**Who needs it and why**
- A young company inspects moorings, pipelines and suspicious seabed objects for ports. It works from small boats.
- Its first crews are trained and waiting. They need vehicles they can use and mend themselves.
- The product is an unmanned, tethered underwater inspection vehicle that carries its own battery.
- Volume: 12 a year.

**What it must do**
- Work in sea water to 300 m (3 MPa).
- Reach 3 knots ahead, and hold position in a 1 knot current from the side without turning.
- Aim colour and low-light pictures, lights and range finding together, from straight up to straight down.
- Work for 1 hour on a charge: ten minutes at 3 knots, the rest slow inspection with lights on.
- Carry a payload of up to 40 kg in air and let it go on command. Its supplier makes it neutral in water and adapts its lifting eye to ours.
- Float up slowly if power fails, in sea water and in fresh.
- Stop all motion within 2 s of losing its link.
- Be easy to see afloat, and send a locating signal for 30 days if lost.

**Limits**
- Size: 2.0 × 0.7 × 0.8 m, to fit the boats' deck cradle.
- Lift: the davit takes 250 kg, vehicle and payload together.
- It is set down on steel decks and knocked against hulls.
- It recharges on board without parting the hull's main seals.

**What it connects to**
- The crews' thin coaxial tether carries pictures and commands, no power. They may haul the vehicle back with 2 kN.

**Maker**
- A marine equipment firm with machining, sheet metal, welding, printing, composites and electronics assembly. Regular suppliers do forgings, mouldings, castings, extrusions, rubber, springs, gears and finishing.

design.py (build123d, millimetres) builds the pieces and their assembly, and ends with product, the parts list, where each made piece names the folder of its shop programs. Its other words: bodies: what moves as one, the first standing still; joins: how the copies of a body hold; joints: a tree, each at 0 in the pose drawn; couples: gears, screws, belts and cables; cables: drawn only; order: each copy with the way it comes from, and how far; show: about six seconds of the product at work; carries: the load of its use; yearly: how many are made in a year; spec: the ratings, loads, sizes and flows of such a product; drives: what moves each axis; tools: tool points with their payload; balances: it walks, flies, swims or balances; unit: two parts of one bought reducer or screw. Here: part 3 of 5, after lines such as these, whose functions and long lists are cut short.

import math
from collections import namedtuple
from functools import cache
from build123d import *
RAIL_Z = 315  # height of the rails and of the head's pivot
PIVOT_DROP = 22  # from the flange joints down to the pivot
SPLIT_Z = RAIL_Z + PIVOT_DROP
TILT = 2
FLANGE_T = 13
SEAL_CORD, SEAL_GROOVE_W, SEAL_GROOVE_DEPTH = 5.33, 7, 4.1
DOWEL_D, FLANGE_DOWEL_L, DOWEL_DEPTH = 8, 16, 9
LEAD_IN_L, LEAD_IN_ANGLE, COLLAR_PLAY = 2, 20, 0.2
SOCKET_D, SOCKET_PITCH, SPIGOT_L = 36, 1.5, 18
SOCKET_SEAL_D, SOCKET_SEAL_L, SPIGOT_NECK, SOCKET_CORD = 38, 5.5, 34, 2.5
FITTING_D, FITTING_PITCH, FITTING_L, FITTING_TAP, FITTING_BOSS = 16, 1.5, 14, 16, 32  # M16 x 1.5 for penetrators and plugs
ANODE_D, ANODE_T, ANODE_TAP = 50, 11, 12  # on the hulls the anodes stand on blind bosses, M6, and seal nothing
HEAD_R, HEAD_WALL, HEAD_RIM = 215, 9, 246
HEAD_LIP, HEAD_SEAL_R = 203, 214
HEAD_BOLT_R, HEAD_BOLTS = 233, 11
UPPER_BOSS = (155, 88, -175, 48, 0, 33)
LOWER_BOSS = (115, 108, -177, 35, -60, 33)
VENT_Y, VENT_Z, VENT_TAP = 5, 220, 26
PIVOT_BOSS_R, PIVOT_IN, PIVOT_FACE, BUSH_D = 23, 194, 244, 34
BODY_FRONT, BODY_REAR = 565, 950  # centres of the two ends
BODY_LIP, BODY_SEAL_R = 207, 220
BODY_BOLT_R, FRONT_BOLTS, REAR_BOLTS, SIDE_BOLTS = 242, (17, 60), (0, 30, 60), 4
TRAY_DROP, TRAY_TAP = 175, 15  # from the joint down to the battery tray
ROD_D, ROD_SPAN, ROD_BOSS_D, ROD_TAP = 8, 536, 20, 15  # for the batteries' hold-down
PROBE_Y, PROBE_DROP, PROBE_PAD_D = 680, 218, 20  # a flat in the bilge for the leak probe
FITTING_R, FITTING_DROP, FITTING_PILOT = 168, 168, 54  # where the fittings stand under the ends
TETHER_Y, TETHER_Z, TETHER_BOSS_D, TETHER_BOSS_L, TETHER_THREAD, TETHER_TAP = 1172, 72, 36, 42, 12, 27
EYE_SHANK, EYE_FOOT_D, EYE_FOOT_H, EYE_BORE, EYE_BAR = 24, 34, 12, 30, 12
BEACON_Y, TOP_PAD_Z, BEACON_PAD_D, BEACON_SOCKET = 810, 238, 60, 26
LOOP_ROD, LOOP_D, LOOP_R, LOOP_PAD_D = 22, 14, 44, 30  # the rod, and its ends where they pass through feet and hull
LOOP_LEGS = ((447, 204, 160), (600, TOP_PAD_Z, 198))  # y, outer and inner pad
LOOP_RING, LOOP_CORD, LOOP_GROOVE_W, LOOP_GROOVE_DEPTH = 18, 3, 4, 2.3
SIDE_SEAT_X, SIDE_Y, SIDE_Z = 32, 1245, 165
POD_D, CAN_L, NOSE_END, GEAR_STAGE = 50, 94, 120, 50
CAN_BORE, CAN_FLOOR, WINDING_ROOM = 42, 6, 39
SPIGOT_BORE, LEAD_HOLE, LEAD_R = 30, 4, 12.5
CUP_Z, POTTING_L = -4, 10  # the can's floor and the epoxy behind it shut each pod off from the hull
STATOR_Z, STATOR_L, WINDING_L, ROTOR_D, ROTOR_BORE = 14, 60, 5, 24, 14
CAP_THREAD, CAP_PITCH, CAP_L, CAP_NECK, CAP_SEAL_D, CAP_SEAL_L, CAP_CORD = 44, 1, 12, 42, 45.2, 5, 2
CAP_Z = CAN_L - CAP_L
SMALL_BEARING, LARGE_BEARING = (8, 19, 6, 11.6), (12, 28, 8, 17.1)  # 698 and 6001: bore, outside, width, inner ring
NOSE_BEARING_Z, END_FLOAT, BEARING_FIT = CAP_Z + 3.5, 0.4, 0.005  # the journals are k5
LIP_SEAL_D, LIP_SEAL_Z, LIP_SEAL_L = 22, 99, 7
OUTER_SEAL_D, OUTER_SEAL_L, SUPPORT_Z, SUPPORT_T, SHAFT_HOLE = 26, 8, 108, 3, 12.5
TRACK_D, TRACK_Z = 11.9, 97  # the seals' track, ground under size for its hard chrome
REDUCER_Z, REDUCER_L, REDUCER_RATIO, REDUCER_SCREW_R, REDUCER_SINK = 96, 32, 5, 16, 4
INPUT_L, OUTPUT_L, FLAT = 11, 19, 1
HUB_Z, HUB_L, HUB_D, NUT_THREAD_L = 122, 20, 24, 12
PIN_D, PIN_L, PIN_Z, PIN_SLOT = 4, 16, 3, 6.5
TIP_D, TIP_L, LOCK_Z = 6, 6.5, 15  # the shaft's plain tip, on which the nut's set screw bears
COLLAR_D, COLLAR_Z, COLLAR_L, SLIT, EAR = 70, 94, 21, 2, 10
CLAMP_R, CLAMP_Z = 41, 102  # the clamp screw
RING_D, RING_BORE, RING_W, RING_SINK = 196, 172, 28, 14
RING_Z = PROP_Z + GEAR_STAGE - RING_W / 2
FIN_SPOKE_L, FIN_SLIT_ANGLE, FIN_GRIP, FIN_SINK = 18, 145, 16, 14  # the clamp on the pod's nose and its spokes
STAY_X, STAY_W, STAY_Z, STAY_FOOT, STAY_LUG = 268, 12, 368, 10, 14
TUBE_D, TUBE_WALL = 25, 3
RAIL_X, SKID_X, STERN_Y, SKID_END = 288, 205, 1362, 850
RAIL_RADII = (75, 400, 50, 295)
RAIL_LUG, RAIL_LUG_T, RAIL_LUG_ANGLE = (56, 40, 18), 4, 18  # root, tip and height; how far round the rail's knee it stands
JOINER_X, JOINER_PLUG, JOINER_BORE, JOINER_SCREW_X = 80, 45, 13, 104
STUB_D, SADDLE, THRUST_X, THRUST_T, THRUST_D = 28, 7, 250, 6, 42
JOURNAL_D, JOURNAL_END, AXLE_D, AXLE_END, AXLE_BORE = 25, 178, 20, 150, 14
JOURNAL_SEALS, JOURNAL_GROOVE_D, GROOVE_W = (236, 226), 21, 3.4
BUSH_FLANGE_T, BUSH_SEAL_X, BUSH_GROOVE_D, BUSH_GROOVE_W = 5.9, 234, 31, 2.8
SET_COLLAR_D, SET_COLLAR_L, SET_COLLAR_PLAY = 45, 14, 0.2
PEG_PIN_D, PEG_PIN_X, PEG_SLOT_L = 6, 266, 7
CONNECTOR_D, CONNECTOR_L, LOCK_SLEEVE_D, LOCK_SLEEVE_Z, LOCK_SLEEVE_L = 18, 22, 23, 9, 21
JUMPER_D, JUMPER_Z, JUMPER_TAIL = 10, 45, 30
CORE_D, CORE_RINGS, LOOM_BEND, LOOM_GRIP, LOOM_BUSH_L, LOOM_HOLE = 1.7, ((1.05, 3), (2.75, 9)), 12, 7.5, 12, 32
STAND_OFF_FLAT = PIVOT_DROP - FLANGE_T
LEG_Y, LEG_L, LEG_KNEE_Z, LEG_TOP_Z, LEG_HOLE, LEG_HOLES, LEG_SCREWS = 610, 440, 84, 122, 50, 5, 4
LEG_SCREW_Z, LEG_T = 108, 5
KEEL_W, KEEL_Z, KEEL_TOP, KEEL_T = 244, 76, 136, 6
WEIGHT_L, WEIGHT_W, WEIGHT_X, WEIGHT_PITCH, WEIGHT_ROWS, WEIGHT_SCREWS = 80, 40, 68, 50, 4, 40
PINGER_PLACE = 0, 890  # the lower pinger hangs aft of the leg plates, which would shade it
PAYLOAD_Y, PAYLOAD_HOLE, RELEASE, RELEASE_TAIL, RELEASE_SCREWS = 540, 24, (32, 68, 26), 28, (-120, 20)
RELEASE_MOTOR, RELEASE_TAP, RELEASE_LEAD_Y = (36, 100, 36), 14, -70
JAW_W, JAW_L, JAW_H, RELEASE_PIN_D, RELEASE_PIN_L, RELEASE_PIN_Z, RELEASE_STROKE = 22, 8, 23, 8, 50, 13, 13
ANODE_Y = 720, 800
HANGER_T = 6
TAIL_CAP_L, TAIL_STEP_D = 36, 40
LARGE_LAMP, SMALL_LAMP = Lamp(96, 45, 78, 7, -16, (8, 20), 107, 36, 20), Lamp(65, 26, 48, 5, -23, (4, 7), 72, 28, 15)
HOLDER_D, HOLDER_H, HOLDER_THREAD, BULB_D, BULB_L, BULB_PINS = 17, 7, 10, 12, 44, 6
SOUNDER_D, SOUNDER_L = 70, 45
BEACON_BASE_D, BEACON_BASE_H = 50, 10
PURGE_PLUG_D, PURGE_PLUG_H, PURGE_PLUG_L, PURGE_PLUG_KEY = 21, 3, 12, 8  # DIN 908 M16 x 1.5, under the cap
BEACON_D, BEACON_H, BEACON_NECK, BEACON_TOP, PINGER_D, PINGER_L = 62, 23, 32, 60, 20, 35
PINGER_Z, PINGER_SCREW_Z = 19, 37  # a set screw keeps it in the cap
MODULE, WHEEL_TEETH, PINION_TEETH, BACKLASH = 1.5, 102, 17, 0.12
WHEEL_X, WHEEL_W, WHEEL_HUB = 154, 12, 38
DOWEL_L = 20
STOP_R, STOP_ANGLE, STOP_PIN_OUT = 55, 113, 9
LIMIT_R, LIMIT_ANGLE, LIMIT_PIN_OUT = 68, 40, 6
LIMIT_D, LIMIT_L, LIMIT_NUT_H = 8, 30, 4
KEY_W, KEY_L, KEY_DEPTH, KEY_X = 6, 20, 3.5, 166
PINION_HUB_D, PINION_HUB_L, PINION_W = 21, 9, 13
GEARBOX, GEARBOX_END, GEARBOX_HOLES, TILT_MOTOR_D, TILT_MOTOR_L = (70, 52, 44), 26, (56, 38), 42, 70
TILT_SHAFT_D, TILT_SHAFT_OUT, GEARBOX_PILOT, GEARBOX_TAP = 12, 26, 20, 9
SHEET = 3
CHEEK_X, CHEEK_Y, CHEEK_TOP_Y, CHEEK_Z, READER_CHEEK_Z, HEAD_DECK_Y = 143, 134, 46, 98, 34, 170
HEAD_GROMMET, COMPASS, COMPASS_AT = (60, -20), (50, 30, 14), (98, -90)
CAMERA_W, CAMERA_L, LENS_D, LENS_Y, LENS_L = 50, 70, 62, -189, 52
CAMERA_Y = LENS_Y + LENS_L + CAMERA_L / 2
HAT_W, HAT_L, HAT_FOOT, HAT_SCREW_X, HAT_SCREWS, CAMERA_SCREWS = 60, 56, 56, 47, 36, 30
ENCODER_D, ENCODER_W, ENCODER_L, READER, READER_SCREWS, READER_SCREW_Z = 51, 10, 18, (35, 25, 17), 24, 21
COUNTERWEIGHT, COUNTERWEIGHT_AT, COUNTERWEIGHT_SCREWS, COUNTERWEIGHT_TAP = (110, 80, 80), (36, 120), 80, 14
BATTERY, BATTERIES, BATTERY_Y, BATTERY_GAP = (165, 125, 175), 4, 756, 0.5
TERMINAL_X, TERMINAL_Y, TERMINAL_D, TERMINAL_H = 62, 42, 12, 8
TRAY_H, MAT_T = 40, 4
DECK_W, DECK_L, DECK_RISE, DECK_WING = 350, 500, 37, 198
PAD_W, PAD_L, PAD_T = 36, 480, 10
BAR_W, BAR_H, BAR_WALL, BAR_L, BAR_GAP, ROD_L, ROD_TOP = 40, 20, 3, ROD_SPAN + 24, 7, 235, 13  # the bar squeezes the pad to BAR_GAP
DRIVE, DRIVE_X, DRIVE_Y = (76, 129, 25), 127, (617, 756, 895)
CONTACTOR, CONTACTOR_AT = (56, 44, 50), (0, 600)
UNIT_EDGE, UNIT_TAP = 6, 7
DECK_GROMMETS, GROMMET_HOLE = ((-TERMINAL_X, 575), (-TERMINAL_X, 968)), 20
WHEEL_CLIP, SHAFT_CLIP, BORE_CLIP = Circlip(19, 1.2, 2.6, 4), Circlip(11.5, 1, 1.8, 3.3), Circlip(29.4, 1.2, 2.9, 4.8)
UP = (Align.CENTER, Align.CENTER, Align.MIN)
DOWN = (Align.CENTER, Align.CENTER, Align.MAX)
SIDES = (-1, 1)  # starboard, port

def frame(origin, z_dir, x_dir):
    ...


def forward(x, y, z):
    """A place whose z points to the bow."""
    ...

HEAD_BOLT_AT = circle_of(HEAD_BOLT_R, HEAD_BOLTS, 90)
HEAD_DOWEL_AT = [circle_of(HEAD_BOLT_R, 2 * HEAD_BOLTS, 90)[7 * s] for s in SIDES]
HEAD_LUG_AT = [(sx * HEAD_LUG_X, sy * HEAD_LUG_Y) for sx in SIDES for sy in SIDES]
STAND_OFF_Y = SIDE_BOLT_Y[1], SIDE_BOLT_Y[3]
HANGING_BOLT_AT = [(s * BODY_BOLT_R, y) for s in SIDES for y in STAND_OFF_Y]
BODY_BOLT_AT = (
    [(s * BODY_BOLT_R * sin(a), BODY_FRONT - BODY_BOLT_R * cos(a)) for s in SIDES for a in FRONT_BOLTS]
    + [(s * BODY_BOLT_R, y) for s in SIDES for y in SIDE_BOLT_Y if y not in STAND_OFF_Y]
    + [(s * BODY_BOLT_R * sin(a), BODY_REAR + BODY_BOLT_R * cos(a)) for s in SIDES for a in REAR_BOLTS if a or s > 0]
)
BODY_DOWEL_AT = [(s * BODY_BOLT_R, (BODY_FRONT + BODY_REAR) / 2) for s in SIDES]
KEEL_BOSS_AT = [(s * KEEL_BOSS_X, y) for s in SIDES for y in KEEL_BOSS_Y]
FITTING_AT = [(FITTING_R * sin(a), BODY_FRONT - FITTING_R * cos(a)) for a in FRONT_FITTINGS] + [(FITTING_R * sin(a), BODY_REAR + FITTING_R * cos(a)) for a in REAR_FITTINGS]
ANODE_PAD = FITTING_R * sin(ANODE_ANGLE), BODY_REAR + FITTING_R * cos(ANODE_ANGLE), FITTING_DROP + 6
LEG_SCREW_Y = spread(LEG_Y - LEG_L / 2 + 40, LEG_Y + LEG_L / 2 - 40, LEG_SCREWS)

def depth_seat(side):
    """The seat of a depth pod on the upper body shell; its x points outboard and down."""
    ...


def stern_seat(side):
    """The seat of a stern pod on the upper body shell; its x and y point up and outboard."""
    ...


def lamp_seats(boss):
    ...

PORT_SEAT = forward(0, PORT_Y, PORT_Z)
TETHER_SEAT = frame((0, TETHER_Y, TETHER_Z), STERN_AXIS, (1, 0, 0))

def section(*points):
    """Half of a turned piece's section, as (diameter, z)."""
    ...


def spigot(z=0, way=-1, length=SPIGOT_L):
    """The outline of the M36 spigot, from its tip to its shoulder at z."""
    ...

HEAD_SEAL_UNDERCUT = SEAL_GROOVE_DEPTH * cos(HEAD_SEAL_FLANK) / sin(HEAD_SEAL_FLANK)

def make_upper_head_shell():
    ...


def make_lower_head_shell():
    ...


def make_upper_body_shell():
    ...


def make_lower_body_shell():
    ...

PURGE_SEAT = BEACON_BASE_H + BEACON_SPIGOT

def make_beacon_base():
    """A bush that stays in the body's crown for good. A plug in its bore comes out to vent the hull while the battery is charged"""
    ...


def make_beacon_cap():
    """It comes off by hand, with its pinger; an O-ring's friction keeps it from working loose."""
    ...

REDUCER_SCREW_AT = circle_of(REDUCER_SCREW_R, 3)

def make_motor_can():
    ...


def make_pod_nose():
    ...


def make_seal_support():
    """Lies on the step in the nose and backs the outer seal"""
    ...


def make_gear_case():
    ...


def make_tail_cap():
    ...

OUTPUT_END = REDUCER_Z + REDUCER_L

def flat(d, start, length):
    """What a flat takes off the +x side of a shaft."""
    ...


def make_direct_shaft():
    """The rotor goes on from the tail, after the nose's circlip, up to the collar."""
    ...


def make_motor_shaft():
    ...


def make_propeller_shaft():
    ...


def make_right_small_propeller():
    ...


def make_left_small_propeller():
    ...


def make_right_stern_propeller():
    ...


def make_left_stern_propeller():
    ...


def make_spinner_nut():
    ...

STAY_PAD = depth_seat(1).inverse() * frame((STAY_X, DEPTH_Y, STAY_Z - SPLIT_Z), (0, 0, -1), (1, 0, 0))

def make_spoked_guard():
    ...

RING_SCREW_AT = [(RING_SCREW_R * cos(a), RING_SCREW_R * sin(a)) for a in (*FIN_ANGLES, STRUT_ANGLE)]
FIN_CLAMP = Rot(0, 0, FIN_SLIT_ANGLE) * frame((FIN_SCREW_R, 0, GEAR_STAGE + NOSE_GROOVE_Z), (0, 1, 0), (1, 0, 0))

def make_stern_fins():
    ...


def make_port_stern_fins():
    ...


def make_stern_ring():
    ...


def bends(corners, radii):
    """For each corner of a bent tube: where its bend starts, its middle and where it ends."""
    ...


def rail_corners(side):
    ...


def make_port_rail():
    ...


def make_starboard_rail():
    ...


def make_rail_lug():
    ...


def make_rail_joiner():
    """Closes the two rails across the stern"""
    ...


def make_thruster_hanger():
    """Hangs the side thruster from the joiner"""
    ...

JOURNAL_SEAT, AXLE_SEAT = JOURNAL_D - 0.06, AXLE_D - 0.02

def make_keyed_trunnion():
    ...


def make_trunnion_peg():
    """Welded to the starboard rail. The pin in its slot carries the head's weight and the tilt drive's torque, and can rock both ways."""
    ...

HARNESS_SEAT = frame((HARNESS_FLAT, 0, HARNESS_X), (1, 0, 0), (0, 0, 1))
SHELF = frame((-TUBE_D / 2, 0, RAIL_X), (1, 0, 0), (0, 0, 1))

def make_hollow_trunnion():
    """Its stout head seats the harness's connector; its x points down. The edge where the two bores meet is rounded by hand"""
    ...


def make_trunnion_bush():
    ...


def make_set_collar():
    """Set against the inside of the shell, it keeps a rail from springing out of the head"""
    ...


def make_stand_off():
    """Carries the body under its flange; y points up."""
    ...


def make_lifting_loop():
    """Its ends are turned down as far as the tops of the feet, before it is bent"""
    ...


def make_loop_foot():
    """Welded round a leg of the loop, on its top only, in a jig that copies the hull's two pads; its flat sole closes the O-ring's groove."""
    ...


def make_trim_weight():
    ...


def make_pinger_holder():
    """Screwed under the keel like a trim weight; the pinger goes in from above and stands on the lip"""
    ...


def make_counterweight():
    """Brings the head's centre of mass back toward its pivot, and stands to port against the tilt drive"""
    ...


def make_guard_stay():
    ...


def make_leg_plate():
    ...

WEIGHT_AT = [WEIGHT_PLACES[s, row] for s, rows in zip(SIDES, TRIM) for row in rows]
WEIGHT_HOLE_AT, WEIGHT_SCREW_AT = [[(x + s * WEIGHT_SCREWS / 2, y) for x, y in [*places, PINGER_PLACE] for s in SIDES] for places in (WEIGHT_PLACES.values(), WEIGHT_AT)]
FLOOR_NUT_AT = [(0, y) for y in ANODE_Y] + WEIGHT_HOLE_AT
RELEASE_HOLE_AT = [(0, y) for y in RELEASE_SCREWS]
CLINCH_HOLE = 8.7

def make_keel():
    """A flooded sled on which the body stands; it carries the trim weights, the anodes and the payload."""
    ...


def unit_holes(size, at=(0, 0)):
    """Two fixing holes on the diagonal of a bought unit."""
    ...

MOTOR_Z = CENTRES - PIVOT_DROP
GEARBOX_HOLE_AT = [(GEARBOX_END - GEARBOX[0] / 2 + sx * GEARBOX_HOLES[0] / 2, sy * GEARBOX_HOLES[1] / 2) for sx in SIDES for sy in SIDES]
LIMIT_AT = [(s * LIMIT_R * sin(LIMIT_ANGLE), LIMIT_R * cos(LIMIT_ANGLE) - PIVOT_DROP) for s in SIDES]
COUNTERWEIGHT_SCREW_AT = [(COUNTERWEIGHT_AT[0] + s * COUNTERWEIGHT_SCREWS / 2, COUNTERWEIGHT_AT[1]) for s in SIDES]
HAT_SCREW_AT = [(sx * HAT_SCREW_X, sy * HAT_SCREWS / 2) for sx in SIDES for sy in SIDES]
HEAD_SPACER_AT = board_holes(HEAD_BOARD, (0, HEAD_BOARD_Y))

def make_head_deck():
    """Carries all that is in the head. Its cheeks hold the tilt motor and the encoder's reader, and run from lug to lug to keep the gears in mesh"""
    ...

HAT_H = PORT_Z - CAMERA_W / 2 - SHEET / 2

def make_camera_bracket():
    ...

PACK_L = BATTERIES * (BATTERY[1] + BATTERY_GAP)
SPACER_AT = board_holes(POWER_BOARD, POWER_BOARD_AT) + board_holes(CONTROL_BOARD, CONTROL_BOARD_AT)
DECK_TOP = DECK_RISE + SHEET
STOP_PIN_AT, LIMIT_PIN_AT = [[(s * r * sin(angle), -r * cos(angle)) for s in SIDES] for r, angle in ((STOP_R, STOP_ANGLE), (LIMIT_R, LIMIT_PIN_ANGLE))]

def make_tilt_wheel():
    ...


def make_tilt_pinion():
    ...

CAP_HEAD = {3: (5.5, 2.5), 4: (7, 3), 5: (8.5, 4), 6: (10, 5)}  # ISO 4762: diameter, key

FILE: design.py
BUTTON_HEAD = {3: (5.7, 1.65, 2), 4: (7.6, 2.2, 2.5), 5: (9.5, 2.75, 3), 6: (10.5, 3.3, 4), 8: (14, 4.4, 5), 10: (17.5, 5.5, 6)}  # ISO 7380: diameter, height, key
NUT = {4: (7, 3.2, 5), 5: (8, 4.7, 6.2), 6: (10, 5.2, 7), 8: (13, 6.8, 9.2), 14: (21, 12.8, 17)}  # ISO 4032 and 10511: across flats, height, height with the insert
WASHER = {8: (8.4, 16, 1.6), 14: (15, 28, 2.5)}  # ISO 7089
WASHER_T, BONDED_T = WASHER[8][2], 1.5


def hexagon(flats, z=0):
    with BuildSketch(Plane.XY.offset(z)) as sketch:
        RegularPolygon(flats / 2, 6, major_radius=False)
    return sketch.sketch


def shank(d, length):
    return [(d, 0), (d, 0.1 * d - length), (0.8 * d, -length), (0, -length)]


@cache
def make_cap_screw(d, length):
    head, key = CAP_HEAD[d]
    with BuildPart() as screw:
        revolve(section((0, d), (0.9 * head, d), (head, 0.9 * d), (head, 0), *shank(d, length)), Axis.Z)
        extrude(hexagon(key, d), -0.55 * d, mode=Mode.SUBTRACT)
    return screw.part


@cache
def make_button_screw(d, length):
    head, height, key = BUTTON_HEAD[d]
    with BuildPart() as screw:
        with BuildSketch(Plane.XZ):
            with BuildLine():
                Polyline((head / 2, 0.15 * height), (head / 2, 0), *[(w / 2, z) for w, z in shank(d, length)], (0, height), (0.62 * key, height))
                RadiusArc((0.62 * key, height), (head / 2, 0.15 * height), 0.62 * head)
            make_face()
        revolve(axis=Axis.Z)
        extrude(hexagon(key, height), -0.6 * height, mode=Mode.SUBTRACT)
    return screw.part


@cache
def make_set_screw(d, length):
    with BuildPart() as screw:
        revolve(section((0, 0), *shank(d, length)), Axis.Z)
        extrude(hexagon(d / 2), -2, mode=Mode.SUBTRACT)
    return screw.part


@cache
def make_threaded_rod(d, length):
    with BuildPart() as rod:
        revolve(section((0, 0), *shank(d, length)), Axis.Z)
    return rod.part


@cache
def make_nut(d, locking=False):
    flats, height, locked = NUT[d]
    with BuildPart() as nut:
        extrude(hexagon(flats), height)
        if locking:
            Cylinder(0.46 * flats, locked, align=UP)
        Cylinder(d / 2, 4 * height, mode=Mode.SUBTRACT)
    return nut.part


@cache
def make_thin_nut(d, height):
    with BuildPart() as nut:
        extrude(hexagon(NUT[d][0]), height)
        Cylinder(d / 2, 4 * height, mode=Mode.SUBTRACT)
    return nut.part


@cache
def make_ring(bore, outside, height, start=0):
    """A washer, bearing ring, insert, spacer, magnet ring or the like."""
    with BuildPart() as ring:
        revolve(section((bore, start), (outside, start), (outside, start + height), (bore, start + height)), Axis.Z)
    return ring.part


@cache
def make_disc(d, height):
    """A pin, glass or the like."""
    with BuildPart() as disc:
        Cylinder(d / 2, height, align=UP)
        chamfer(disc.edges().filter_by(GeomType.CIRCLE), 0.3)
    return disc.part


@cache
def make_o_ring(bore, cord):
    with BuildPart() as ring:
        Torus((bore + cord) / 2, cord / 2)
    return ring.part


@cache
def make_body_seal():
    with BuildPart() as seal:
        with BuildSketch(mode=Mode.PRIVATE) as track:
            SlotCenterToCenter(BODY_REAR - BODY_FRONT, 2 * BODY_SEAL_R, rotation=90)
        with BuildSketch(Plane.XZ):
            with Locations((BODY_SEAL_R, 0)):
                Circle(SEAL_CORD / 2)
        sweep(path=track.wire())
    return seal.part


@cache
def make_clinch_nut():
    with BuildPart() as nut:
        revolve(section((6, -0.9), (CLINCH_HOLE, -0.9), (CLINCH_HOLE, 0), (11, 0), (11, 4), (6, 4)), Axis.Z)
    return nut.part


@cache
def make_key():
    with BuildPart() as key:
        with BuildSketch():
            SlotOverall(KEY_L, KEY_W)
        extrude(amount=KEY_W)
    return key.part


@cache
def make_shaft_circlip(size):
    r, gap = size.groove / 2, 0.8 * size.lug
    with BuildPart() as clip:
        with BuildSketch():
            with Locations((0, 0.2 * size.width)):
                Circle(r + 0.8 * size.width)
            Rectangle(gap + 2 * size.lug, r + size.lug, align=(Align.CENTER, Align.MAX))
            Circle(r + size.lug, mode=Mode.INTERSECT)
            Circle(r, mode=Mode.SUBTRACT)
            Rectangle(gap, size.groove, align=(Align.CENTER, Align.MAX), mode=Mode.SUBTRACT)
            with Locations(*[(s * (gap + size.lug) / 2, -r - size.lug / 3) for s in SIDES]):
                Circle(size.lug / 4, mode=Mode.SUBTRACT)
        extrude(amount=size.t)
    return clip.part


@cache
def make_bore_circlip(size):
    r, gap = size.groove / 2, size.lug + 0.6
    with BuildPart() as clip:
        with BuildSketch():
            Circle(r + 1)
            with Locations((0, -0.2 * size.width)):
                Circle(r - 0.8 * size.width, mode=Mode.SUBTRACT)
            with Locations((0, -r)):
                RectangleRounded(gap + 2 * size.lug, 2 * size.lug, 1)
            Circle(r, mode=Mode.INTERSECT)
            Rectangle(gap, size.groove, align=(Align.CENTER, Align.MAX), mode=Mode.SUBTRACT)
            with Locations(*[(s * (gap / 2 + 2), 2.9 - r) for s in SIDES]):
                Circle(1, mode=Mode.SUBTRACT)
        extrude(amount=size.t)
    return clip.part


@cache
def make_grommet(hole=GROMMET_HOLE, bore=GROMMET_HOLE - 5):
    lip = hole + 3
    with BuildPart() as grommet:
        revolve(section((bore, -3), (hole, -3), (lip, 0), (hole, 0), (hole, SHEET), (lip, SHEET), (lip, SHEET + 2), (bore, SHEET + 2)), Axis.Z)
    return grommet.part


@cache
def make_loom_bush():
    outside, lip = AXLE_BORE + 0.4, AXLE_D - 2
    with BuildPart() as bush:
        revolve(section((LOOM_GRIP + 3, -2), (lip, -2), (lip, 0), (outside, 0), (outside, LOOM_BUSH_L - 2), (AXLE_BORE - 1, LOOM_BUSH_L), (LOOM_GRIP, LOOM_BUSH_L), (LOOM_GRIP, 2)), Axis.Z)
    return bush.part


@cache
def make_shaft_seal(d, length):
    shaft = LARGE_BEARING[0]
    with BuildPart() as seal:
        revolve(section((shaft + 1, 0), (d, 0), (d, length), (d - 2.6, length), (d - 2.6, 2), (shaft + 4.4, 2), (shaft + 4.4, length - 0.4),
                        (shaft + 3, length - 0.4), (TRACK_D, length - 2)), Axis.Z)
    return seal.part


@cache
def make_terminal_boot():
    """Covers a battery's post; the cable leaves it toward +y."""
    with BuildPart() as boot:
        Cylinder(TERMINAL_D / 2 + 3, TERMINAL_H + 3, align=UP)
        fillet(boot.edges().sort_by(Axis.Z)[-1], 2)
        Cylinder(TERMINAL_D / 2 - 0.2, TERMINAL_H + 0.5, align=UP, mode=Mode.SUBTRACT)
        Box(8, TERMINAL_D, TERMINAL_H + 0.5, align=(Align.CENTER, Align.MIN, Align.MIN), mode=Mode.SUBTRACT)
    return boot.part


# ---- Bought units, none of whose insides is shown
@cache
def make_stator():
    stack, bore, winding, top = CAN_BORE - 0.05, ROTOR_D + 1, WINDING_ROOM - 2, STATOR_Z + STATOR_L
    with BuildPart() as stator:
        revolve(section((bore, STATOR_Z - WINDING_L), (winding, STATOR_Z - WINDING_L), (winding, STATOR_Z), (stack, STATOR_Z), (stack, top), (winding, top),
                        (winding, top + WINDING_L), (bore, top + WINDING_L)), Axis.Z)
    return stator.part


INPUT_D, OUTPUT_D = 14, 24


@cache
def make_reducer_case():
    step = OUTPUT_END - OUTPUT_L
    with BuildPart() as case:
        revolve(section((INPUT_D + 0.1, REDUCER_Z), (CAN_BORE - 0.1, REDUCER_Z), (CAN_BORE - 0.1, OUTPUT_END), (OUTPUT_D + 0.1, OUTPUT_END), (OUTPUT_D + 0.1, step - 0.1),
                        (INPUT_D + 0.1, step - 0.1)), Axis.Z)
        with Locations(*[(x, y, REDUCER_Z) for x, y in REDUCER_SCREW_AT]):
            Cylinder(1.5, 8, align=UP, mode=Mode.SUBTRACT)
    return case.part


@cache
def make_reducer_hub(d, bore, start, length, flat_length):
    """The reducer's sun or its carrier, with a flat in its bore."""
    with BuildPart() as hub:
        add(make_ring(bore + 0.02, d, length, start))
        with Locations((bore / 2 - FLAT + 0.02, 0, start)):
            Box(FLAT + 0.5, bore - 2, flat_length, align=(Align.MIN, Align.CENTER, Align.MIN))
    return hub.part


@cache
def make_tilt_motor():
    """Worm gearbox and motor; the mounting face lies on z = 0 and the motor toward -x."""
    length, width, height = GEARBOX
    with BuildPart() as unit:
        with Locations((GEARBOX_END - length / 2, 0, 0)):
            Box(length, width, height, align=DOWN)
        fillet(unit.edges().filter_by(Axis.Z), 3)
        with Locations(frame((GEARBOX_END - length, 0, -height / 2), (-1, 0, 0), (0, 1, 0))):
            Cylinder(TILT_MOTOR_D / 2, TILT_MOTOR_L, align=UP)
        Cylinder(GEARBOX_PILOT / 2, SHEET - 0.5, align=UP)
        extrude(hexagon(24, -height), -8)  # the nut that sets the torque limiter's disc springs
        Cylinder(TILT_SHAFT_D / 2 + 0.05, 2 * height - 6, mode=Mode.SUBTRACT)
        with Locations(*GEARBOX_HOLE_AT):
            Cylinder(2.5, GEARBOX_TAP, align=DOWN, mode=Mode.SUBTRACT)
    return unit.part


@cache
def make_tilt_motor_shaft():
    with BuildPart() as shaft:
        with Locations((0, 0, TILT_SHAFT_OUT)):
            Cylinder(TILT_SHAFT_D / 2 - 0.01, TILT_SHAFT_OUT + GEARBOX[2] - 4, align=DOWN)
        add(flat(TILT_SHAFT_D, 3, TILT_SHAFT_OUT), mode=Mode.SUBTRACT)
    return shaft.part


ENCODER_HUB, ENCODER_SCREW_Z = 34, ENCODER_L - 4

@cache
def make_encoder_ring():
    with BuildPart() as ring:
        revolve(section((AXLE_D, 0), (ENCODER_D, 0), (ENCODER_D, ENCODER_W), (ENCODER_HUB, ENCODER_W), (ENCODER_HUB, ENCODER_L), (AXLE_D, ENCODER_L)), Axis.Z)
        with Locations((0, 0, ENCODER_SCREW_Z)):
            Cylinder(2, ENCODER_HUB, rotation=(-90, 0, 0), align=UP, mode=Mode.SUBTRACT)
    return ring.part


READER_Z = ENCODER_D / 2 + 0.3 + READER[1] / 2 - PIVOT_DROP
READER_HOLE_AT = [(s * READER_SCREWS / 2, READER_SCREW_Z - READER_Z) for s in SIDES]


@cache
def make_unit(size, holes=None, thread=4):
    """A boxed unit with tapped holes in its foot."""
    with BuildPart() as unit:
        with BuildSketch():
            RectangleRounded(size[0], size[1], 2)
        extrude(amount=size[2])
        chamfer(unit.edges().group_by(Axis.Z)[-1], 1)
        with Locations(*(holes or unit_holes(size))):
            Cylinder(thread / 2, UNIT_TAP, align=UP, mode=Mode.SUBTRACT)
    return unit.part


@cache
def make_drive():
    """A brushless drive: a boxed unit with a finned cover."""
    width, length, height = DRIVE
    with BuildPart() as drive:
        add(make_unit(DRIVE))
        with BuildSketch(Plane.XY.offset(height)):
            with GridLocations(8, 1, 6, 1):
                Rectangle(4, length + 2)
        extrude(amount=-6, mode=Mode.SUBTRACT)
    return drive.part


@cache
def make_contactor():
    with BuildPart() as contactor:
        add(make_unit((*CONTACTOR[:2], 10)))
        Cylinder(CONTACTOR[1] / 2 - 2, CONTACTOR[2] - 8, align=UP)
        with Locations((0, -10), (0, 10)):
            Cylinder(3, CONTACTOR[2], align=UP)
    return contactor.part


@cache
def make_battery():
    with BuildPart() as block:
        Box(*BATTERY, align=UP)
        fillet(block.edges().filter_by(Axis.Z), 4)
        with Locations(*[(s * TERMINAL_X, TERMINAL_Y, BATTERY[2]) for s in SIDES]):
            Cylinder(TERMINAL_D / 2, TERMINAL_H, align=UP)
    return block.part


@cache
def make_pad():
    with BuildPart() as pad:
        Box(PAD_W, PAD_L, PAD_T, align=DOWN)
    return pad.part


CAMERA_HOLE_AT = tuple((0, s * CAMERA_SCREWS / 2) for s in SIDES)


@cache
def make_camera():
    with BuildPart() as camera:
        add(make_unit((CAMERA_W, CAMERA_L, CAMERA_W), CAMERA_HOLE_AT))
        barrel_steps = section((0, 0), (36, 0), (36, 8), (LENS_D - 8, 8), (LENS_D - 8, 30), (LENS_D, 30), (LENS_D, LENS_L), (LENS_D - 6, LENS_L), (LENS_D - 6, LENS_L - 3),
                               (LENS_D - 18, LENS_L - 5), (LENS_D - 18, LENS_L - 8), (0, LENS_L - 3))
        revolve(forward(0, -CAMERA_L / 2, CAMERA_W / 2) * barrel_steps, Axis((0, 0, CAMERA_W / 2), (0, 1, 0)))
    return camera.part


@cache
def make_lamp_holder():
    with BuildPart() as holder:
        revolve(section((0, HOLDER_H), (HOLDER_D, HOLDER_H), (HOLDER_D, 0), (HOLDER_THREAD, 0), (HOLDER_THREAD, -8), (6, -8), (6, -1), (0, -1)), Axis.Z)
        with Locations(*[(s * 3.175, 0, HOLDER_H) for s in SIDES]):
            Cylinder(0.5, BULB_PINS + 0.5, align=DOWN, mode=Mode.SUBTRACT)  # G6.35
    return holder.part


@cache
def make_bulb():
    with BuildPart() as bulb:
        Cylinder(BULB_D / 2, BULB_L - BULB_PINS, align=UP)
        fillet(bulb.edges().group_by(Axis.Z)[-1], 4.5)
        with Locations(*[(s * 3.175, 0) for s in SIDES]):
            Cylinder(0.5, BULB_PINS, align=DOWN)  # G6.35
    return bulb.part


@cache
def make_sounder():
    with BuildPart() as sounder:
        revolve(section((0, -SPIGOT_L), *spigot(), (SOUNDER_D, 0), (SOUNDER_D, SOUNDER_L), (0, SOUNDER_L)), Axis.Z)
        fillet(sounder.edges().group_by(Axis.Z)[-1], 5)
    return sounder.part


@cache
def make_fitting(flats, barrel_d, height, bore=0, thread=FITTING_D, length=FITTING_L):
    """A hull fitting: its thread, a hexagon and a barrel."""
    with BuildPart() as fitting:
        revolve(section((bore, -length), (thread, -length), (thread, 0), (barrel_d, 0), (barrel_d, height - 1), (barrel_d - 2, height), (bore, height)), Axis.Z)
        extrude(hexagon(flats), 7)
        if bore:
            Cylinder(bore / 2, 16, mode=Mode.SUBTRACT)
    return fitting.part


@cache
def make_vent_plug():
    with BuildPart() as plug:
        revolve(section((0, -FITTING_L), (FITTING_D, -FITTING_L), (FITTING_D, 0), (22, 0), (22, 3), (0, 3)), Axis.Z)
        extrude(hexagon(17, 3), 7)
    return plug.part


@cache
def make_purge_plug():
    with BuildPart() as plug:
        revolve(section((0, -PURGE_PLUG_L), (FITTING_D, -PURGE_PLUG_L), (FITTING_D, 0), (PURGE_PLUG_D, 0), (PURGE_PLUG_D, PURGE_PLUG_H), (0, PURGE_PLUG_H)), Axis.Z)
        extrude(hexagon(PURGE_PLUG_KEY, PURGE_PLUG_H), -7.5, mode=Mode.SUBTRACT)
    return plug.part


@cache
def make_harness_plug():
    """A moulded elbow with its locking sleeve; the origin is its connector's, and the jumper leaves toward +x."""
    sleeve_end, top = LOCK_SLEEVE_Z + LOCK_SLEEVE_L, JUMPER_Z + JUMPER_D
    with BuildPart() as plug:
        revolve(section((CONNECTOR_D, LOCK_SLEEVE_Z), (LOCK_SLEEVE_D, LOCK_SLEEVE_Z), (LOCK_SLEEVE_D, sleeve_end), (CONNECTOR_D, sleeve_end), (CONNECTOR_D, top - 2),
                        (CONNECTOR_D - 4, top), (0, top), (0, CONNECTOR_L), (CONNECTOR_D, CONNECTOR_L)), Axis.Z)
        with Locations((0, 0, JUMPER_Z)):
            Cylinder(JUMPER_D / 2 + 2, JUMPER_TAIL, rotation=(0, 90, 0), align=UP)
    return plug.part


@cache
def make_tether_eye():
    """Its ring turns into the pull; ring and screw are drawn as one"""
    with BuildPart() as eye:
        revolve(section((0, EYE_FOOT_H), (EYE_FOOT_D - 8, EYE_FOOT_H), (EYE_FOOT_D, EYE_FOOT_H - 4), (EYE_FOOT_D, 0), *shank(TETHER_THREAD, EYE_SHANK)), Axis.Z)
        with Locations((0, 0, EYE_FOOT_H + (EYE_BORE + EYE_BAR) / 2 - 1)):
            Torus((EYE_BORE + EYE_BAR) / 2, EYE_BAR / 2, rotation=(0, -90, 0))
    return eye.part


RELEASE_PIN = forward(0, RELEASE_STROKE - JAW_L / 2, RELEASE_PIN_Z)


@cache
def make_payload_release():
    """A gear motor in front screws the pin out of the jaw, in whose mouth the origin lies; its hexagon winds it by hand."""
    joint = RELEASE_TAIL - RELEASE[1]
    with BuildPart() as case:
        for size, y, radius in ((RELEASE, RELEASE_TAIL, 3), (RELEASE_MOTOR, joint, 12)):
            with BuildSketch(Plane.XZ.offset(-y)) as end:
                Rectangle(size[0], size[2], align=(Align.CENTER, Align.MIN))
                fillet(end.vertices().group_by(Axis.Y)[-1], radius)
            extrude(amount=size[1])
        extrude(forward(0, joint - RELEASE_MOTOR[1], RELEASE_MOTOR[2] / 2) * hexagon(10), 8)
        Box(JAW_W, JAW_L, JAW_H, align=UP, mode=Mode.SUBTRACT)
        with Locations(RELEASE_PIN):
            Cylinder(RELEASE_PIN_D / 2 + 0.05, RELEASE_PIN_L + RELEASE_STROKE, align=UP, mode=Mode.SUBTRACT)
        with Locations(*RELEASE_HOLE_AT):
            Cylinder(3, RELEASE_TAP, align=UP, mode=Mode.SUBTRACT)
    return case.part


# ---- Where things stand
OVER = Rot(0, 180, 0)
BODY = Pos(0, 0, SPLIT_Z)
HEAD = Pos(0, 0, RAIL_Z) * Rot(TILT, 0, 0) * Pos(0, 0, PIVOT_DROP)
HEAD_HALVES = [HEAD, HEAD * OVER]
PORTS = [half * PORT_SEAT for half in HEAD_HALVES]
SOUNDER, SMALL_LAMP_AT = [HEAD * OVER * seat for seat in lamp_seats(LOWER_BOSS)]
LARGE_LAMPS = [HEAD * seat for seat in lamp_seats(UPPER_BOSS)]
LAMPS = [*[(place, LARGE_LAMP) for place in LARGE_LAMPS], (SMALL_LAMP_AT, SMALL_LAMP)]
VENT, HEAD_ANODE = [half * Pos(0, VENT_Y, VENT_Z) for half in HEAD_HALVES]
BODY_ANODE = BODY * OVER * Pos(ANODE_PAD)
BEACON = BODY * Pos(0, BEACON_Y, TOP_PAD_Z)
BEACON_CAP, PURGE_PLUG = BEACON * Pos(0, 0, BEACON_BASE_H), BEACON * Pos(0, 0, PURGE_SEAT)
# Under the body, port to starboard: four in front and five behind
FITTING_NAMES = "purge", "harness", "depth", "release", "key", "side", "tether", "charger", "valve"
FITTINGS = {name: BODY * OVER * Pos(x, y, FITTING_DROP) for name, (x, y) in zip(FITTING_NAMES, FITTING_AT)}
# The thrusters: 1 and 2 depth, 3 side, 4 and 5 stern; starboard before port
PODS = [*[BODY * depth_seat(s) for s in SIDES], frame((SIDE_SEAT_X, SIDE_Y, SIDE_Z), (-1, 0, 0), (0, 0, -1)), *[BODY * stern_seat(s) for s in SIDES]]
DIRECT, GEARED = PODS[:3], PODS[3:]
NOSES = DIRECT + [pod * Pos(0, 0, GEAR_STAGE) for pod in GEARED]
HUBS = [nose * Pos(0, 0, HUB_Z) for nose in NOSES]
CANS = [PODS[0] * Rot(0, 0, 180), *PODS[1:]]  # the depth motors' leads leave aft
TAIL_FITTING = PODS[2] * Pos(0, 0, -TAIL_CAP_L) * OVER
SOCKETS = [*PODS, *[place for place, _ in LAMPS], SOUNDER, BEACON, BEACON_CAP * OVER]
TRUNNIONS = [frame((0, 0, RAIL_Z), (s, 0, 0), (0, 1, 0)) for s in SIDES]
HOLLOW_TRUNNION = TRUNNIONS[1] * Rot(0, 0, -90)
STAND_OFFS = [frame((0, y, RAIL_Z), (s, 0, 0), (0, s, 0)) for s in SIDES for y in STAND_OFF_Y]
KNEE_R, KNEE_START = RAIL_RADII[1], bends(rail_corners(1), RAIL_RADII)[1][0].Y
RAIL_LUGS = [Pos(s * (RAIL_X - KNEE_R), KNEE_START, RAIL_Z - TUBE_D / 2) * Rot(0, 0, -s * RAIL_LUG_ANGLE) * frame((s * (KNEE_R - RAIL_LUG_T / 2), 0, 0), (s, 0, 0), (0, -s, 0)) for s in SIDES]
LEG_SCREWS_AT = [frame((s * KEEL_W / 2, y, LEG_SCREW_Z), (s, 0, 0), (0, 1, 0)) for s in SIDES for y in LEG_SCREW_Y]
CLAMPS = [pod * frame((CLAMP_R, 0, CLAMP_Z), (0, s, 0), (1, 0, 0)) for pod, s in zip(DIRECT, (1, -1, 1))]
FIN_CLAMPS = [pod * FIN_CLAMP for pod in GEARED]
WHEEL = TRUNNIONS[0] * Pos(0, 0, WHEEL_X)
TILT_MOTOR = HEAD * frame((SHEET - CHEEK_X, 0, MOTOR_Z), (-1, 0, 0), (0, -1, 0))
TILT_SHAFT = HEAD * frame((SHEET - CHEEK_X, 0, MOTOR_Z), (-1, 0, 0), (0, 0, -1)) * Rot(0, 0, -TILT * WHEEL_TEETH / PINION_TEETH)
PINION = TILT_SHAFT * Pos(0, 0, SHEET + 1)
STOP_POST = HEAD * frame((-CHEEK_X, 0, STOP_R - PIVOT_DROP), (-1, 0, 0), (0, 1, 0))
LIMITS = [HEAD * frame((-CHEEK_X - LIMIT_NUT_H, y, z), (1, 0, 0), (0, 1, 0)) for y, z in LIMIT_AT]
SET_COLLARS = [place * Pos(0, 0, PIVOT_IN - SET_COLLAR_PLAY - SET_COLLAR_L) * Rot(0, 0, 90 * s) for place, s in zip(TRUNNIONS, SIDES)]
HARNESS_FITTING = HOLLOW_TRUNNION * HARNESS_SEAT
HARNESS_ENDS = [place * Pos(0, 0, BONDED_T) * Rot(0, 0, -90) for place in (FITTINGS["harness"], HARNESS_FITTING)]
ENCODER = TRUNNIONS[1] * Pos(0, 0, AXLE_END)
READER_AT = HEAD * frame((CHEEK_X, 0, READER_Z), (1, 0, 0), (0, 1, 0))
HATS = [half * Pos(0, CAMERA_Y, SHEET / 2) for half in HEAD_HALVES]
HEAD_DECK_TOP, HEAD_DECK_UNDER = HEAD * Pos(0, 0, SHEET / 2), HEAD * Pos(0, 0, -SHEET / 2)
TRAY = BODY * Pos(0, BATTERY_Y, -TRAY_DROP)
BATTERY_AT = [TRAY * Pos(0, (k + 0.5) * PACK_L / BATTERIES - PACK_L / 2, SHEET + MAT_T) * Rot(0, 0, 180 * k) for k in range(BATTERIES)]
BAR = TRAY * Pos(0, 0, SHEET + MAT_T + BATTERY[2] + BAR_GAP)
ROD_NUTS = [BAR * Pos(0, s * ROD_SPAN / 2, BAR_H) for s in SIDES]
RELEASE_AT = Pos(0, PAYLOAD_Y, KEEL_Z + KEEL_T)
DECK, DECK_UNDER = BODY * Pos(0, 0, DECK_TOP), BODY * Pos(0, 0, DECK_RISE)
SPACERS = [DECK_UNDER * Pos(x, y) for x, y in SPACER_AT] + [HEAD_DECK_UNDER * Pos(x, y) for x, y in HEAD_SPACER_AT]
PROBE_D, PROBE_H, HEAD_PROBE_TILT = 12, 4, 14
PROBES = [BODY * Pos(0, PROBE_Y, -PROBE_DROP), HEAD * Rot(-HEAD_PROBE_TILT, 0, 0) * Pos(0, 0, 0.09 + HEAD_WALL - HEAD_R)]
# The two bolts under the big lamps go in from below, and so does the one under the tether's eye
TURNED_BOLTS = (4, 7)
BOLTS = ([HEAD * Pos(x, y) * (OVER if k in TURNED_BOLTS else Pos()) for k, (x, y) in enumerate(HEAD_BOLT_AT)]
         + [BODY * Pos(x, y) * (Pos() if x else OVER) for x, y in BODY_BOLT_AT + HANGING_BOLT_AT])
STERN_BOLT = HEAD_BOLTS + 1 + BODY_BOLT_AT.index((0, BODY_REAR + BODY_BOLT_R))
THROUGH_BOLTS = BOLTS[:-len(HANGING_BOLT_AT)]
FLANGE_DOWELS = [HEAD * Pos(x, y) for x, y in HEAD_DOWEL_AT] + [BODY * Pos(x, y) for x, y in BODY_DOWEL_AT]
LOOP_OUTSIDE = [BODY * Pos(0, y, z) for y, z, _ in LOOP_LEGS]
LOOP_INSIDE = [BODY * Pos(0, y, z) * OVER for y, _, z in LOOP_LEGS]


def up(z):
    return Pos(0, 0, z)


if __name__ == "__main__":
    assembly = Compound(children=[
        BODY * OVER * make_lower_body_shell(),  # Lower body shell-1
        BODY * make_upper_body_shell(),  # Upper body shell-1
        BODY * Pos(0, (BODY_FRONT + BODY_REAR) / 2, -SEAL_GROOVE_DEPTH / 2) * make_body_seal(),  # Body seal-1
        HEAD * OVER * make_lower_head_shell(),  # Lower head shell-1
        HEAD * make_upper_head_shell(),  # Upper head shell-1
        HEAD * up(SEAL_GROOVE_DEPTH / 2) * make_o_ring(2 * HEAD_SEAL_R - SEAL_GROOVE_W - HEAD_SEAL_UNDERCUT, SEAL_CORD),  # Head seal-1
        *[place * up(FLANGE_T + WASHER_T) * make_button_screw(8, 40) for place in BOLTS],  # Flange bolt
        *[place * up(FLANGE_T) * make_ring(*WASHER[8]) for place in BOLTS],  # Bolt washer
        *[place * OVER * up(FLANGE_T) * make_ring(*WASHER[8]) for place in THROUGH_BOLTS],  # Nut washer
        *[place * OVER * up(FLANGE_T + WASHER_T) * make_nut(8, True) for place in THROUGH_BOLTS],  # Flange nut
        *[place * up(-FLANGE_DOWEL_L / 2) * make_disc(DOWEL_D, FLANGE_DOWEL_L) for place in FLANGE_DOWELS],  # Flange dowel

        Pos() * make_starboard_rail(),  # Starboard rail-1
        Pos() * make_port_rail(),  # Port rail-1
        *[place * make_rail_lug() for place in RAIL_LUGS],  # Rail lug
        frame((0, STERN_Y, RAIL_Z), (1, 0, 0), (0, 1, 0)) * make_rail_joiner(),  # Rail joiner-1
        *[Pos(s * JOINER_SCREW_X, STERN_Y, RAIL_Z + TUBE_D / 2) * make_button_screw(6, 35) for s in SIDES],  # Joiner screw
        *[Pos(s * JOINER_SCREW_X, STERN_Y, RAIL_Z - TUBE_D / 2) * OVER * make_nut(6, True) for s in SIDES],  # Joiner nut
        frame((SIDE_SEAT_X + TAIL_CAP_L - HANGER_T, STERN_Y, RAIL_Z), (1, 0, 0), (0, 1, 0)) * make_thruster_hanger(),  # Thruster hanger-1
        PODS[2] * make_tail_cap(),  # Tail cap-1
        *[place * make_stand_off() for place in STAND_OFFS],  # Stand-off
        *[Pos(0, LEG_Y) * Rot(0, 0, 90 - 90 * s) * make_leg_plate() for s in SIDES],  # Leg plate
        *[place * up(LEG_T) * make_button_screw(6, 16) for place in LEG_SCREWS_AT],  # Leg screw
        *[place * up(-KEEL_T) * OVER * make_clinch_nut() for place in LEG_SCREWS_AT],  # Keel nut
        Pos() * make_keel(),  # Keel-1
        *[Pos(x, y, KEEL_Z + KEEL_T) * make_clinch_nut() for x, y in FLOOR_NUT_AT],  # Floor nut
        *[Pos(0, y, KEEL_Z) * OVER * make_ring(6.6, ANODE_D, ANODE_T) for y in ANODE_Y],  # Keel anode
        *[Pos(0, y, KEEL_Z - ANODE_T) * OVER * make_button_screw(6, 25) for y in ANODE_Y],  # Anode screw
        *[Pos(x, y, KEEL_Z) * OVER * make_button_screw(10, 25) for x, y in KEEL_BOSS_AT],  # Keel screw
        *[Pos(x, y, KEEL_Z) * make_trim_weight() for x, y in WEIGHT_AT],  # Trim weight
        Pos(*PINGER_PLACE, KEEL_Z) * make_pinger_holder(),  # Pinger holder-1
        *[Pos(x, y, KEEL_Z - WEIGHT_W) * OVER * make_cap_screw(6, 55) for x, y in WEIGHT_SCREW_AT],  # Weight screw
        RELEASE_AT * make_payload_release(),  # Payload release-1
        RELEASE_AT * RELEASE_PIN * make_disc(RELEASE_PIN_D, RELEASE_PIN_L),  # Release pin-1
        *[RELEASE_AT * Pos(x, y, -KEEL_T) * OVER * make_button_screw(6, 16) for x, y in RELEASE_HOLE_AT],  # Release screw

        BODY * make_lifting_loop(),  # Lifting loop-1
        *[place * make_loop_foot() for place in LOOP_OUTSIDE],  # Loop foot
        *[place * up(-LOOP_GROOVE_DEPTH / 2) * make_o_ring(LOOP_RING, LOOP_CORD) for place in LOOP_OUTSIDE],  # Loop seal
        *[place * make_ring(*WASHER[LOOP_D]) for place in LOOP_INSIDE],  # Loop washer
        *[place * up(WASHER[LOOP_D][2]) * make_nut(LOOP_D, True) for place in LOOP_INSIDE],  # Loop nut
        BEACON * make_beacon_base(),  # Beacon base-1
        BEACON_CAP * make_beacon_cap(),  # Beacon cap-1
        *[place * make_disc(PINGER_D, PINGER_L) for place in (BEACON_CAP * up(PINGER_Z), Pos(*PINGER_PLACE, KEEL_Z - PINGER_L))],  # Pinger
        BEACON_CAP * frame((PINGER_D / 2 + 6, 0, PINGER_SCREW_Z), (1, 0, 0), (0, 1, 0)) * make_set_screw(4, 6),  # Pinger screw-1
        PURGE_PLUG * up(BONDED_T) * make_purge_plug(),  # Purge plug-1
        BODY * TETHER_SEAT * make_tether_eye(),  # Tether eye-1
        *[place * up(-(LEAD_IN_L + SOCKET_SEAL_L) / 2) * make_o_ring(SPIGOT_NECK - 0.5, SOCKET_CORD) for place in SOCKETS],  # Socket seal
        *[place * make_ring(16.7, 24, BONDED_T) for place in [*FITTINGS.values(), TAIL_FITTING, VENT, PURGE_PLUG, HARNESS_FITTING]],  # Fitting seal
        *[place * up(BONDED_T) * make_fitting(22, 16, 24, 8) for place in (FITTINGS["side"], FITTINGS["release"], TAIL_FITTING)],  # Penetrator
        *[place * make_fitting(22, CONNECTOR_D, CONNECTOR_L) for place in HARNESS_ENDS],  # Harness connector
        *[place * make_harness_plug() for place in HARNESS_ENDS],  # Harness plug
        FITTINGS["depth"] * up(BONDED_T) * make_fitting(22, 20, 14),  # Depth sensor-1
        FITTINGS["key"] * up(BONDED_T) * make_fitting(22, 21, 26),  # Key switch-1
        FITTINGS["tether"] * up(BONDED_T) * make_fitting(24, 23, 36),  # Tether connector-1
        FITTINGS["charger"] * up(BONDED_T) * make_fitting(24, 23, 28),  # Charge socket-1
        FITTINGS["valve"] * up(BONDED_T) * make_fitting(22, 18, 18),  # Relief valve-1
        FITTINGS["purge"] * up(BONDED_T) * make_fitting(22, 21, 24),  # Purge port-1
        VENT * up(BONDED_T) * make_vent_plug(),  # Vent plug-1
        HEAD_ANODE * make_ring(6.6, ANODE_D, ANODE_T),  # Head anode-1
        BODY_ANODE * make_ring(6.6, ANODE_D, ANODE_T),  # Body anode-1
        *[place * up(ANODE_T) * make_button_screw(6, 20) for place in (HEAD_ANODE, BODY_ANODE)],  # Hull anode screw

        *[place * make_motor_can() for place in CANS],  # Motor can
        *[pod * up(CUP_Z - POTTING_L) * make_disc(SPIGOT_BORE - 0.04, POTTING_L) for pod in PODS],  # Lead potting
        *[pod * make_stator() for pod in DIRECT],  # Direct stator
        *[pod * make_stator() for pod in GEARED],  # Stern stator
        *[pod * make_ring(ROTOR_BORE, ROTOR_D, STATOR_L, STATOR_Z) for pod in DIRECT],  # Direct rotor
        *[pod * make_ring(ROTOR_BORE, ROTOR_D, STATOR_L, STATOR_Z) for pod in GEARED],  # Stern rotor
        *[pod * make_direct_shaft() for pod in DIRECT],  # Direct shaft
        *[pod * make_motor_shaft() for pod in GEARED],  # Motor shaft
        *[pod * make_propeller_shaft() for pod in GEARED],  # Propeller shaft
        *[place * make_ring(SMALL_BEARING[0], SMALL_BEARING[3], SMALL_BEARING[2]) for place in PODS + [pod * up(CAP_Z) for pod in GEARED]],  # Motor bearing inner
        *[place * make_ring(SMALL_BEARING[3] + 0.1, *SMALL_BEARING[1:3]) for place in PODS + [pod * up(CAP_Z) for pod in GEARED]],  # Motor bearing outer
        *[nose * up(NOSE_BEARING_Z) * make_ring(LARGE_BEARING[0], LARGE_BEARING[3], LARGE_BEARING[2]) for nose in NOSES],  # Nose bearing inner
        *[nose * up(NOSE_BEARING_Z) * make_ring(LARGE_BEARING[3] + 0.1, *LARGE_BEARING[1:3]) for nose in NOSES],  # Nose bearing outer
        *[nose * up(NOSE_BEARING_Z + LARGE_BEARING[2]) * make_shaft_circlip(SHAFT_CLIP) for nose in NOSES],  # Shaft circlip
        *[nose * up(NOSE_BEARING_Z - BORE_CLIP.t) * make_bore_circlip(BORE_CLIP) for nose in NOSES],  # Bore circlip
        *[pod * make_gear_case() for pod in GEARED],  # Gear case
        *[pod * make_reducer_case() for pod in GEARED],  # Reducer case
        *[pod * make_reducer_hub(INPUT_D, SMALL_BEARING[0], REDUCER_Z + 0.5, INPUT_L + 1, INPUT_L) for pod in GEARED],  # Reducer sun
        *[pod * make_reducer_hub(OUTPUT_D, LARGE_BEARING[0], OUTPUT_END - OUTPUT_L, OUTPUT_L, OUTPUT_L - 4) for pod in GEARED],  # Reducer carrier
        *[pod * Pos(x, y, CAP_Z + REDUCER_SINK) * OVER * make_cap_screw(3, 16) for pod in GEARED for x, y in REDUCER_SCREW_AT],  # Reducer screw
        *[nose * make_pod_nose() for nose in NOSES],  # Pod nose
        *[place * up(CAN_L - (LEAD_IN_L + CAP_SEAL_L) / 2) * make_o_ring(CAP_NECK - 0.5, CAP_CORD) for place in NOSES + GEARED],  # Pod seal
        *[nose * up(LIP_SEAL_Z) * make_shaft_seal(LIP_SEAL_D, LIP_SEAL_L) for nose in NOSES],  # Lip seal
        *[nose * up(SUPPORT_Z) * make_seal_support() for nose in NOSES],  # Seal support
        *[nose * up(SUPPORT_Z + SUPPORT_T) * make_shaft_seal(OUTER_SEAL_D, OUTER_SEAL_L) for nose in NOSES],  # Pressure seal
        *[hub * frame((0, -PIN_L / 2, PIN_Z), (0, 1, 0), (1, 0, 0)) * make_disc(PIN_D, PIN_L) for hub in HUBS],  # Drive pin
        *[HUBS[k] * make_right_small_propeller() for k in (0, 2)],  # Right small propeller
        HUBS[1] * make_left_small_propeller(),  # Left small propeller-1
        HUBS[3] * make_right_stern_propeller(),  # Right stern propeller-1
        HUBS[4] * make_left_stern_propeller(),  # Left stern propeller-1
        *[hub * up(HUB_L) * make_spinner_nut() for hub in HUBS],  # Spinner nut
        *[hub * frame((TIP_D / 2 + 4, 0, HUB_L + LOCK_Z), (1, 0, 0), (0, 1, 0)) * make_set_screw(4, 4) for hub in HUBS],  # Spinner screw
        *[pod * make_spoked_guard() for pod in DIRECT],  # Spoked guard
        *[place * up(EAR + SLIT / 2) * make_cap_screw(5, 30) for place in CLAMPS],  # Clamp screw
        *[place * OVER * up(EAR + SLIT / 2) * make_nut(5, True) for place in CLAMPS],  # Clamp nut
        *[Pos(s * STAY_X, 0) * make_guard_stay() for s in SIDES],  # Guard stay
        *[pod * STAY_PAD * make_ring(5, 6, 8, -8) for pod in PODS[:2]],  # Large insert
        *[place * up(SHEET) * make_button_screw(5, 10) for place in [pod * STAY_PAD for pod in PODS[:2]] + [Pos(s * STAY_X, STAND_OFF_Y[0], RAIL_Z + STAND_OFF_FLAT) for s in SIDES]],  # Stay screw
        GEARED[0] * make_stern_fins(),  # Stern fins-1
        GEARED[1] * make_port_stern_fins(),  # Port stern fins-1
        *[place * up(FIN_GRIP) * make_cap_screw(5, 40) for place in FIN_CLAMPS],  # Fin screw
        *[place * OVER * up(FIN_GRIP) * make_nut(5, True) for place in FIN_CLAMPS],  # Fin nut
        *[pod * Pos(x, y, RING_Z) * make_ring(4, 5, 8, -8) for pod in GEARED for x, y in RING_SCREW_AT],  # Small insert
        *[pod * up(RING_Z) * make_stern_ring() for pod in GEARED],  # Stern ring
        *[pod * Pos(x, y, RING_Z + RING_W - RING_SINK) * make_cap_screw(4, 20) for pod in GEARED for x, y in RING_SCREW_AT],  # Ring screw

        TRUNNIONS[0] * make_keyed_trunnion(),  # Keyed trunnion-1
        TRUNNIONS[0] * make_trunnion_peg(),  # Trunnion peg-1
        TRUNNIONS[0] * frame((-STUB_D / 2, 0, PEG_PIN_X), (1, 0, 0), (0, 1, 0)) * make_disc(PEG_PIN_D, STUB_D),  # Trunnion pin-1

        HOLLOW_TRUNNION * make_hollow_trunnion(),  # Hollow trunnion-1
        HOLLOW_TRUNNION * SHELF * up(TUBE_D) * make_button_screw(6, 35),  # Trunnion screw-1
        *[place * make_trunnion_bush() for place in TRUNNIONS],  # Trunnion bush
        *[place * up(z) * make_o_ring(JOURNAL_GROOVE_D - 0.5, 2.5) for place in TRUNNIONS for z in JOURNAL_SEALS],  # Journal seal
        *[place * up(BUSH_SEAL_X) * make_o_ring(BUSH_GROOVE_D - 0.5, 2) for place in TRUNNIONS],  # Bush seal
        *[place * make_set_collar() for place in SET_COLLARS],  # Set collar
        *[place * frame((JOURNAL_SEAT / 2 + 10, 0, SET_COLLAR_L / 2), (1, 0, 0), (0, 1, 0)) * make_set_screw(6, 10) for place in SET_COLLARS],  # Collar screw
        HOLLOW_TRUNNION * up(AXLE_END) * make_loom_bush(),  # Loom bush-1
        WHEEL * make_tilt_wheel(),  # Tilt wheel-1
        TRUNNIONS[0] * frame((AXLE_D / 2 - KEY_DEPTH, 0, KEY_X), (1, 0, 0), (0, 0, 1)) * make_key(),  # Wheel key-1
        WHEEL * up(-WHEEL_CLIP.t) * make_shaft_circlip(WHEEL_CLIP),  # Wheel circlip-1
        *[WHEEL * Pos(x, y, -STOP_PIN_OUT) * make_disc(DOWEL_D, DOWEL_L) for x, y in STOP_PIN_AT],  # Stop pin
        *[WHEEL * Pos(x, y, -LIMIT_PIN_OUT) * make_disc(DOWEL_D, DOWEL_L) for x, y in LIMIT_PIN_AT],  # Limit pin
        ENCODER * make_encoder_ring(),  # Encoder ring-1
        ENCODER * frame((0, AXLE_D / 2 - 0.01 + 6, ENCODER_SCREW_Z), (0, 1, 0), (1, 0, 0)) * make_set_screw(4, 6),  # Encoder screw-1
        HEAD * make_head_deck(),  # Head deck-1
        *[HEAD_DECK_TOP * Pos(x, y) * make_button_screw(6, 12) for x, y in HEAD_LUG_AT],  # Head deck screw
        TILT_MOTOR * make_tilt_motor(),  # Tilt motor-1
        TILT_SHAFT * make_tilt_motor_shaft(),  # Tilt motor shaft-1
        *[TILT_MOTOR * Pos(x, y, SHEET) * make_button_screw(5, 10) for x, y in GEARBOX_HOLE_AT],  # Tilt motor screw
        PINION * make_tilt_pinion(),  # Tilt pinion-1
        PINION * frame((TILT_SHAFT_D / 2 - FLAT + 6, 0, PINION_HUB_L / 2), (1, 0, 0), (0, 1, 0)) * make_set_screw(4, 6),  # Pinion screw-1
        STOP_POST * make_cap_screw(6, 12),  # Stop post-1
        STOP_POST * up(-SHEET) * OVER * make_nut(6, True),  # Stop nut-1
        *[place * make_disc(LIMIT_D, LIMIT_L) for place in LIMITS],  # Limit switch
        *[place * up(z) * make_thin_nut(LIMIT_D, LIMIT_NUT_H) for z in (LIMIT_NUT_H + SHEET, 0) for place in LIMITS],  # Switch nut
        READER_AT * make_unit(READER, tuple(READER_HOLE_AT), 3),  # Encoder reader-1
        *[READER_AT * Pos(x, y, -SHEET) * OVER * make_cap_screw(3, 8) for x, y in READER_HOLE_AT],  # Reader screw
        *[hat * make_camera_bracket() for hat in HATS],  # Camera bracket
        *[HATS[0] * Pos(x, y, SHEET) * make_cap_screw(4, 16) for x, y in HAT_SCREW_AT],  # Bracket screw
        *[HATS[0] * Pos(x, y, -2 * SHEET) * OVER * make_nut(4, True) for x, y in HAT_SCREW_AT],  # Bracket nut
        HATS[0] * up(HAT_H) * make_camera(),  # Colour camera-1
        HATS[1] * up(HAT_H) * make_camera(),  # Low-light camera-1
        *[hat * Pos(x, y, HAT_H - SHEET) * OVER * make_button_screw(4, 8) for hat in HATS for x, y in CAMERA_HOLE_AT],  # Camera screw
        HEAD_DECK_TOP * Pos(*COMPASS_AT) * make_unit(COMPASS),  # Compass-1
        *[HEAD_DECK_UNDER * Pos(x, y) * OVER * make_button_screw(4, 8) for x, y in unit_holes(COMPASS, COMPASS_AT)],  # Compass screw
        HEAD_DECK_UNDER * Pos(*COUNTERWEIGHT_AT) * make_counterweight(),  # Counterweight-1
        *[HEAD_DECK_TOP * Pos(x, y) * make_button_screw(6, 12) for x, y in COUNTERWEIGHT_SCREW_AT],  # Counterweight screw
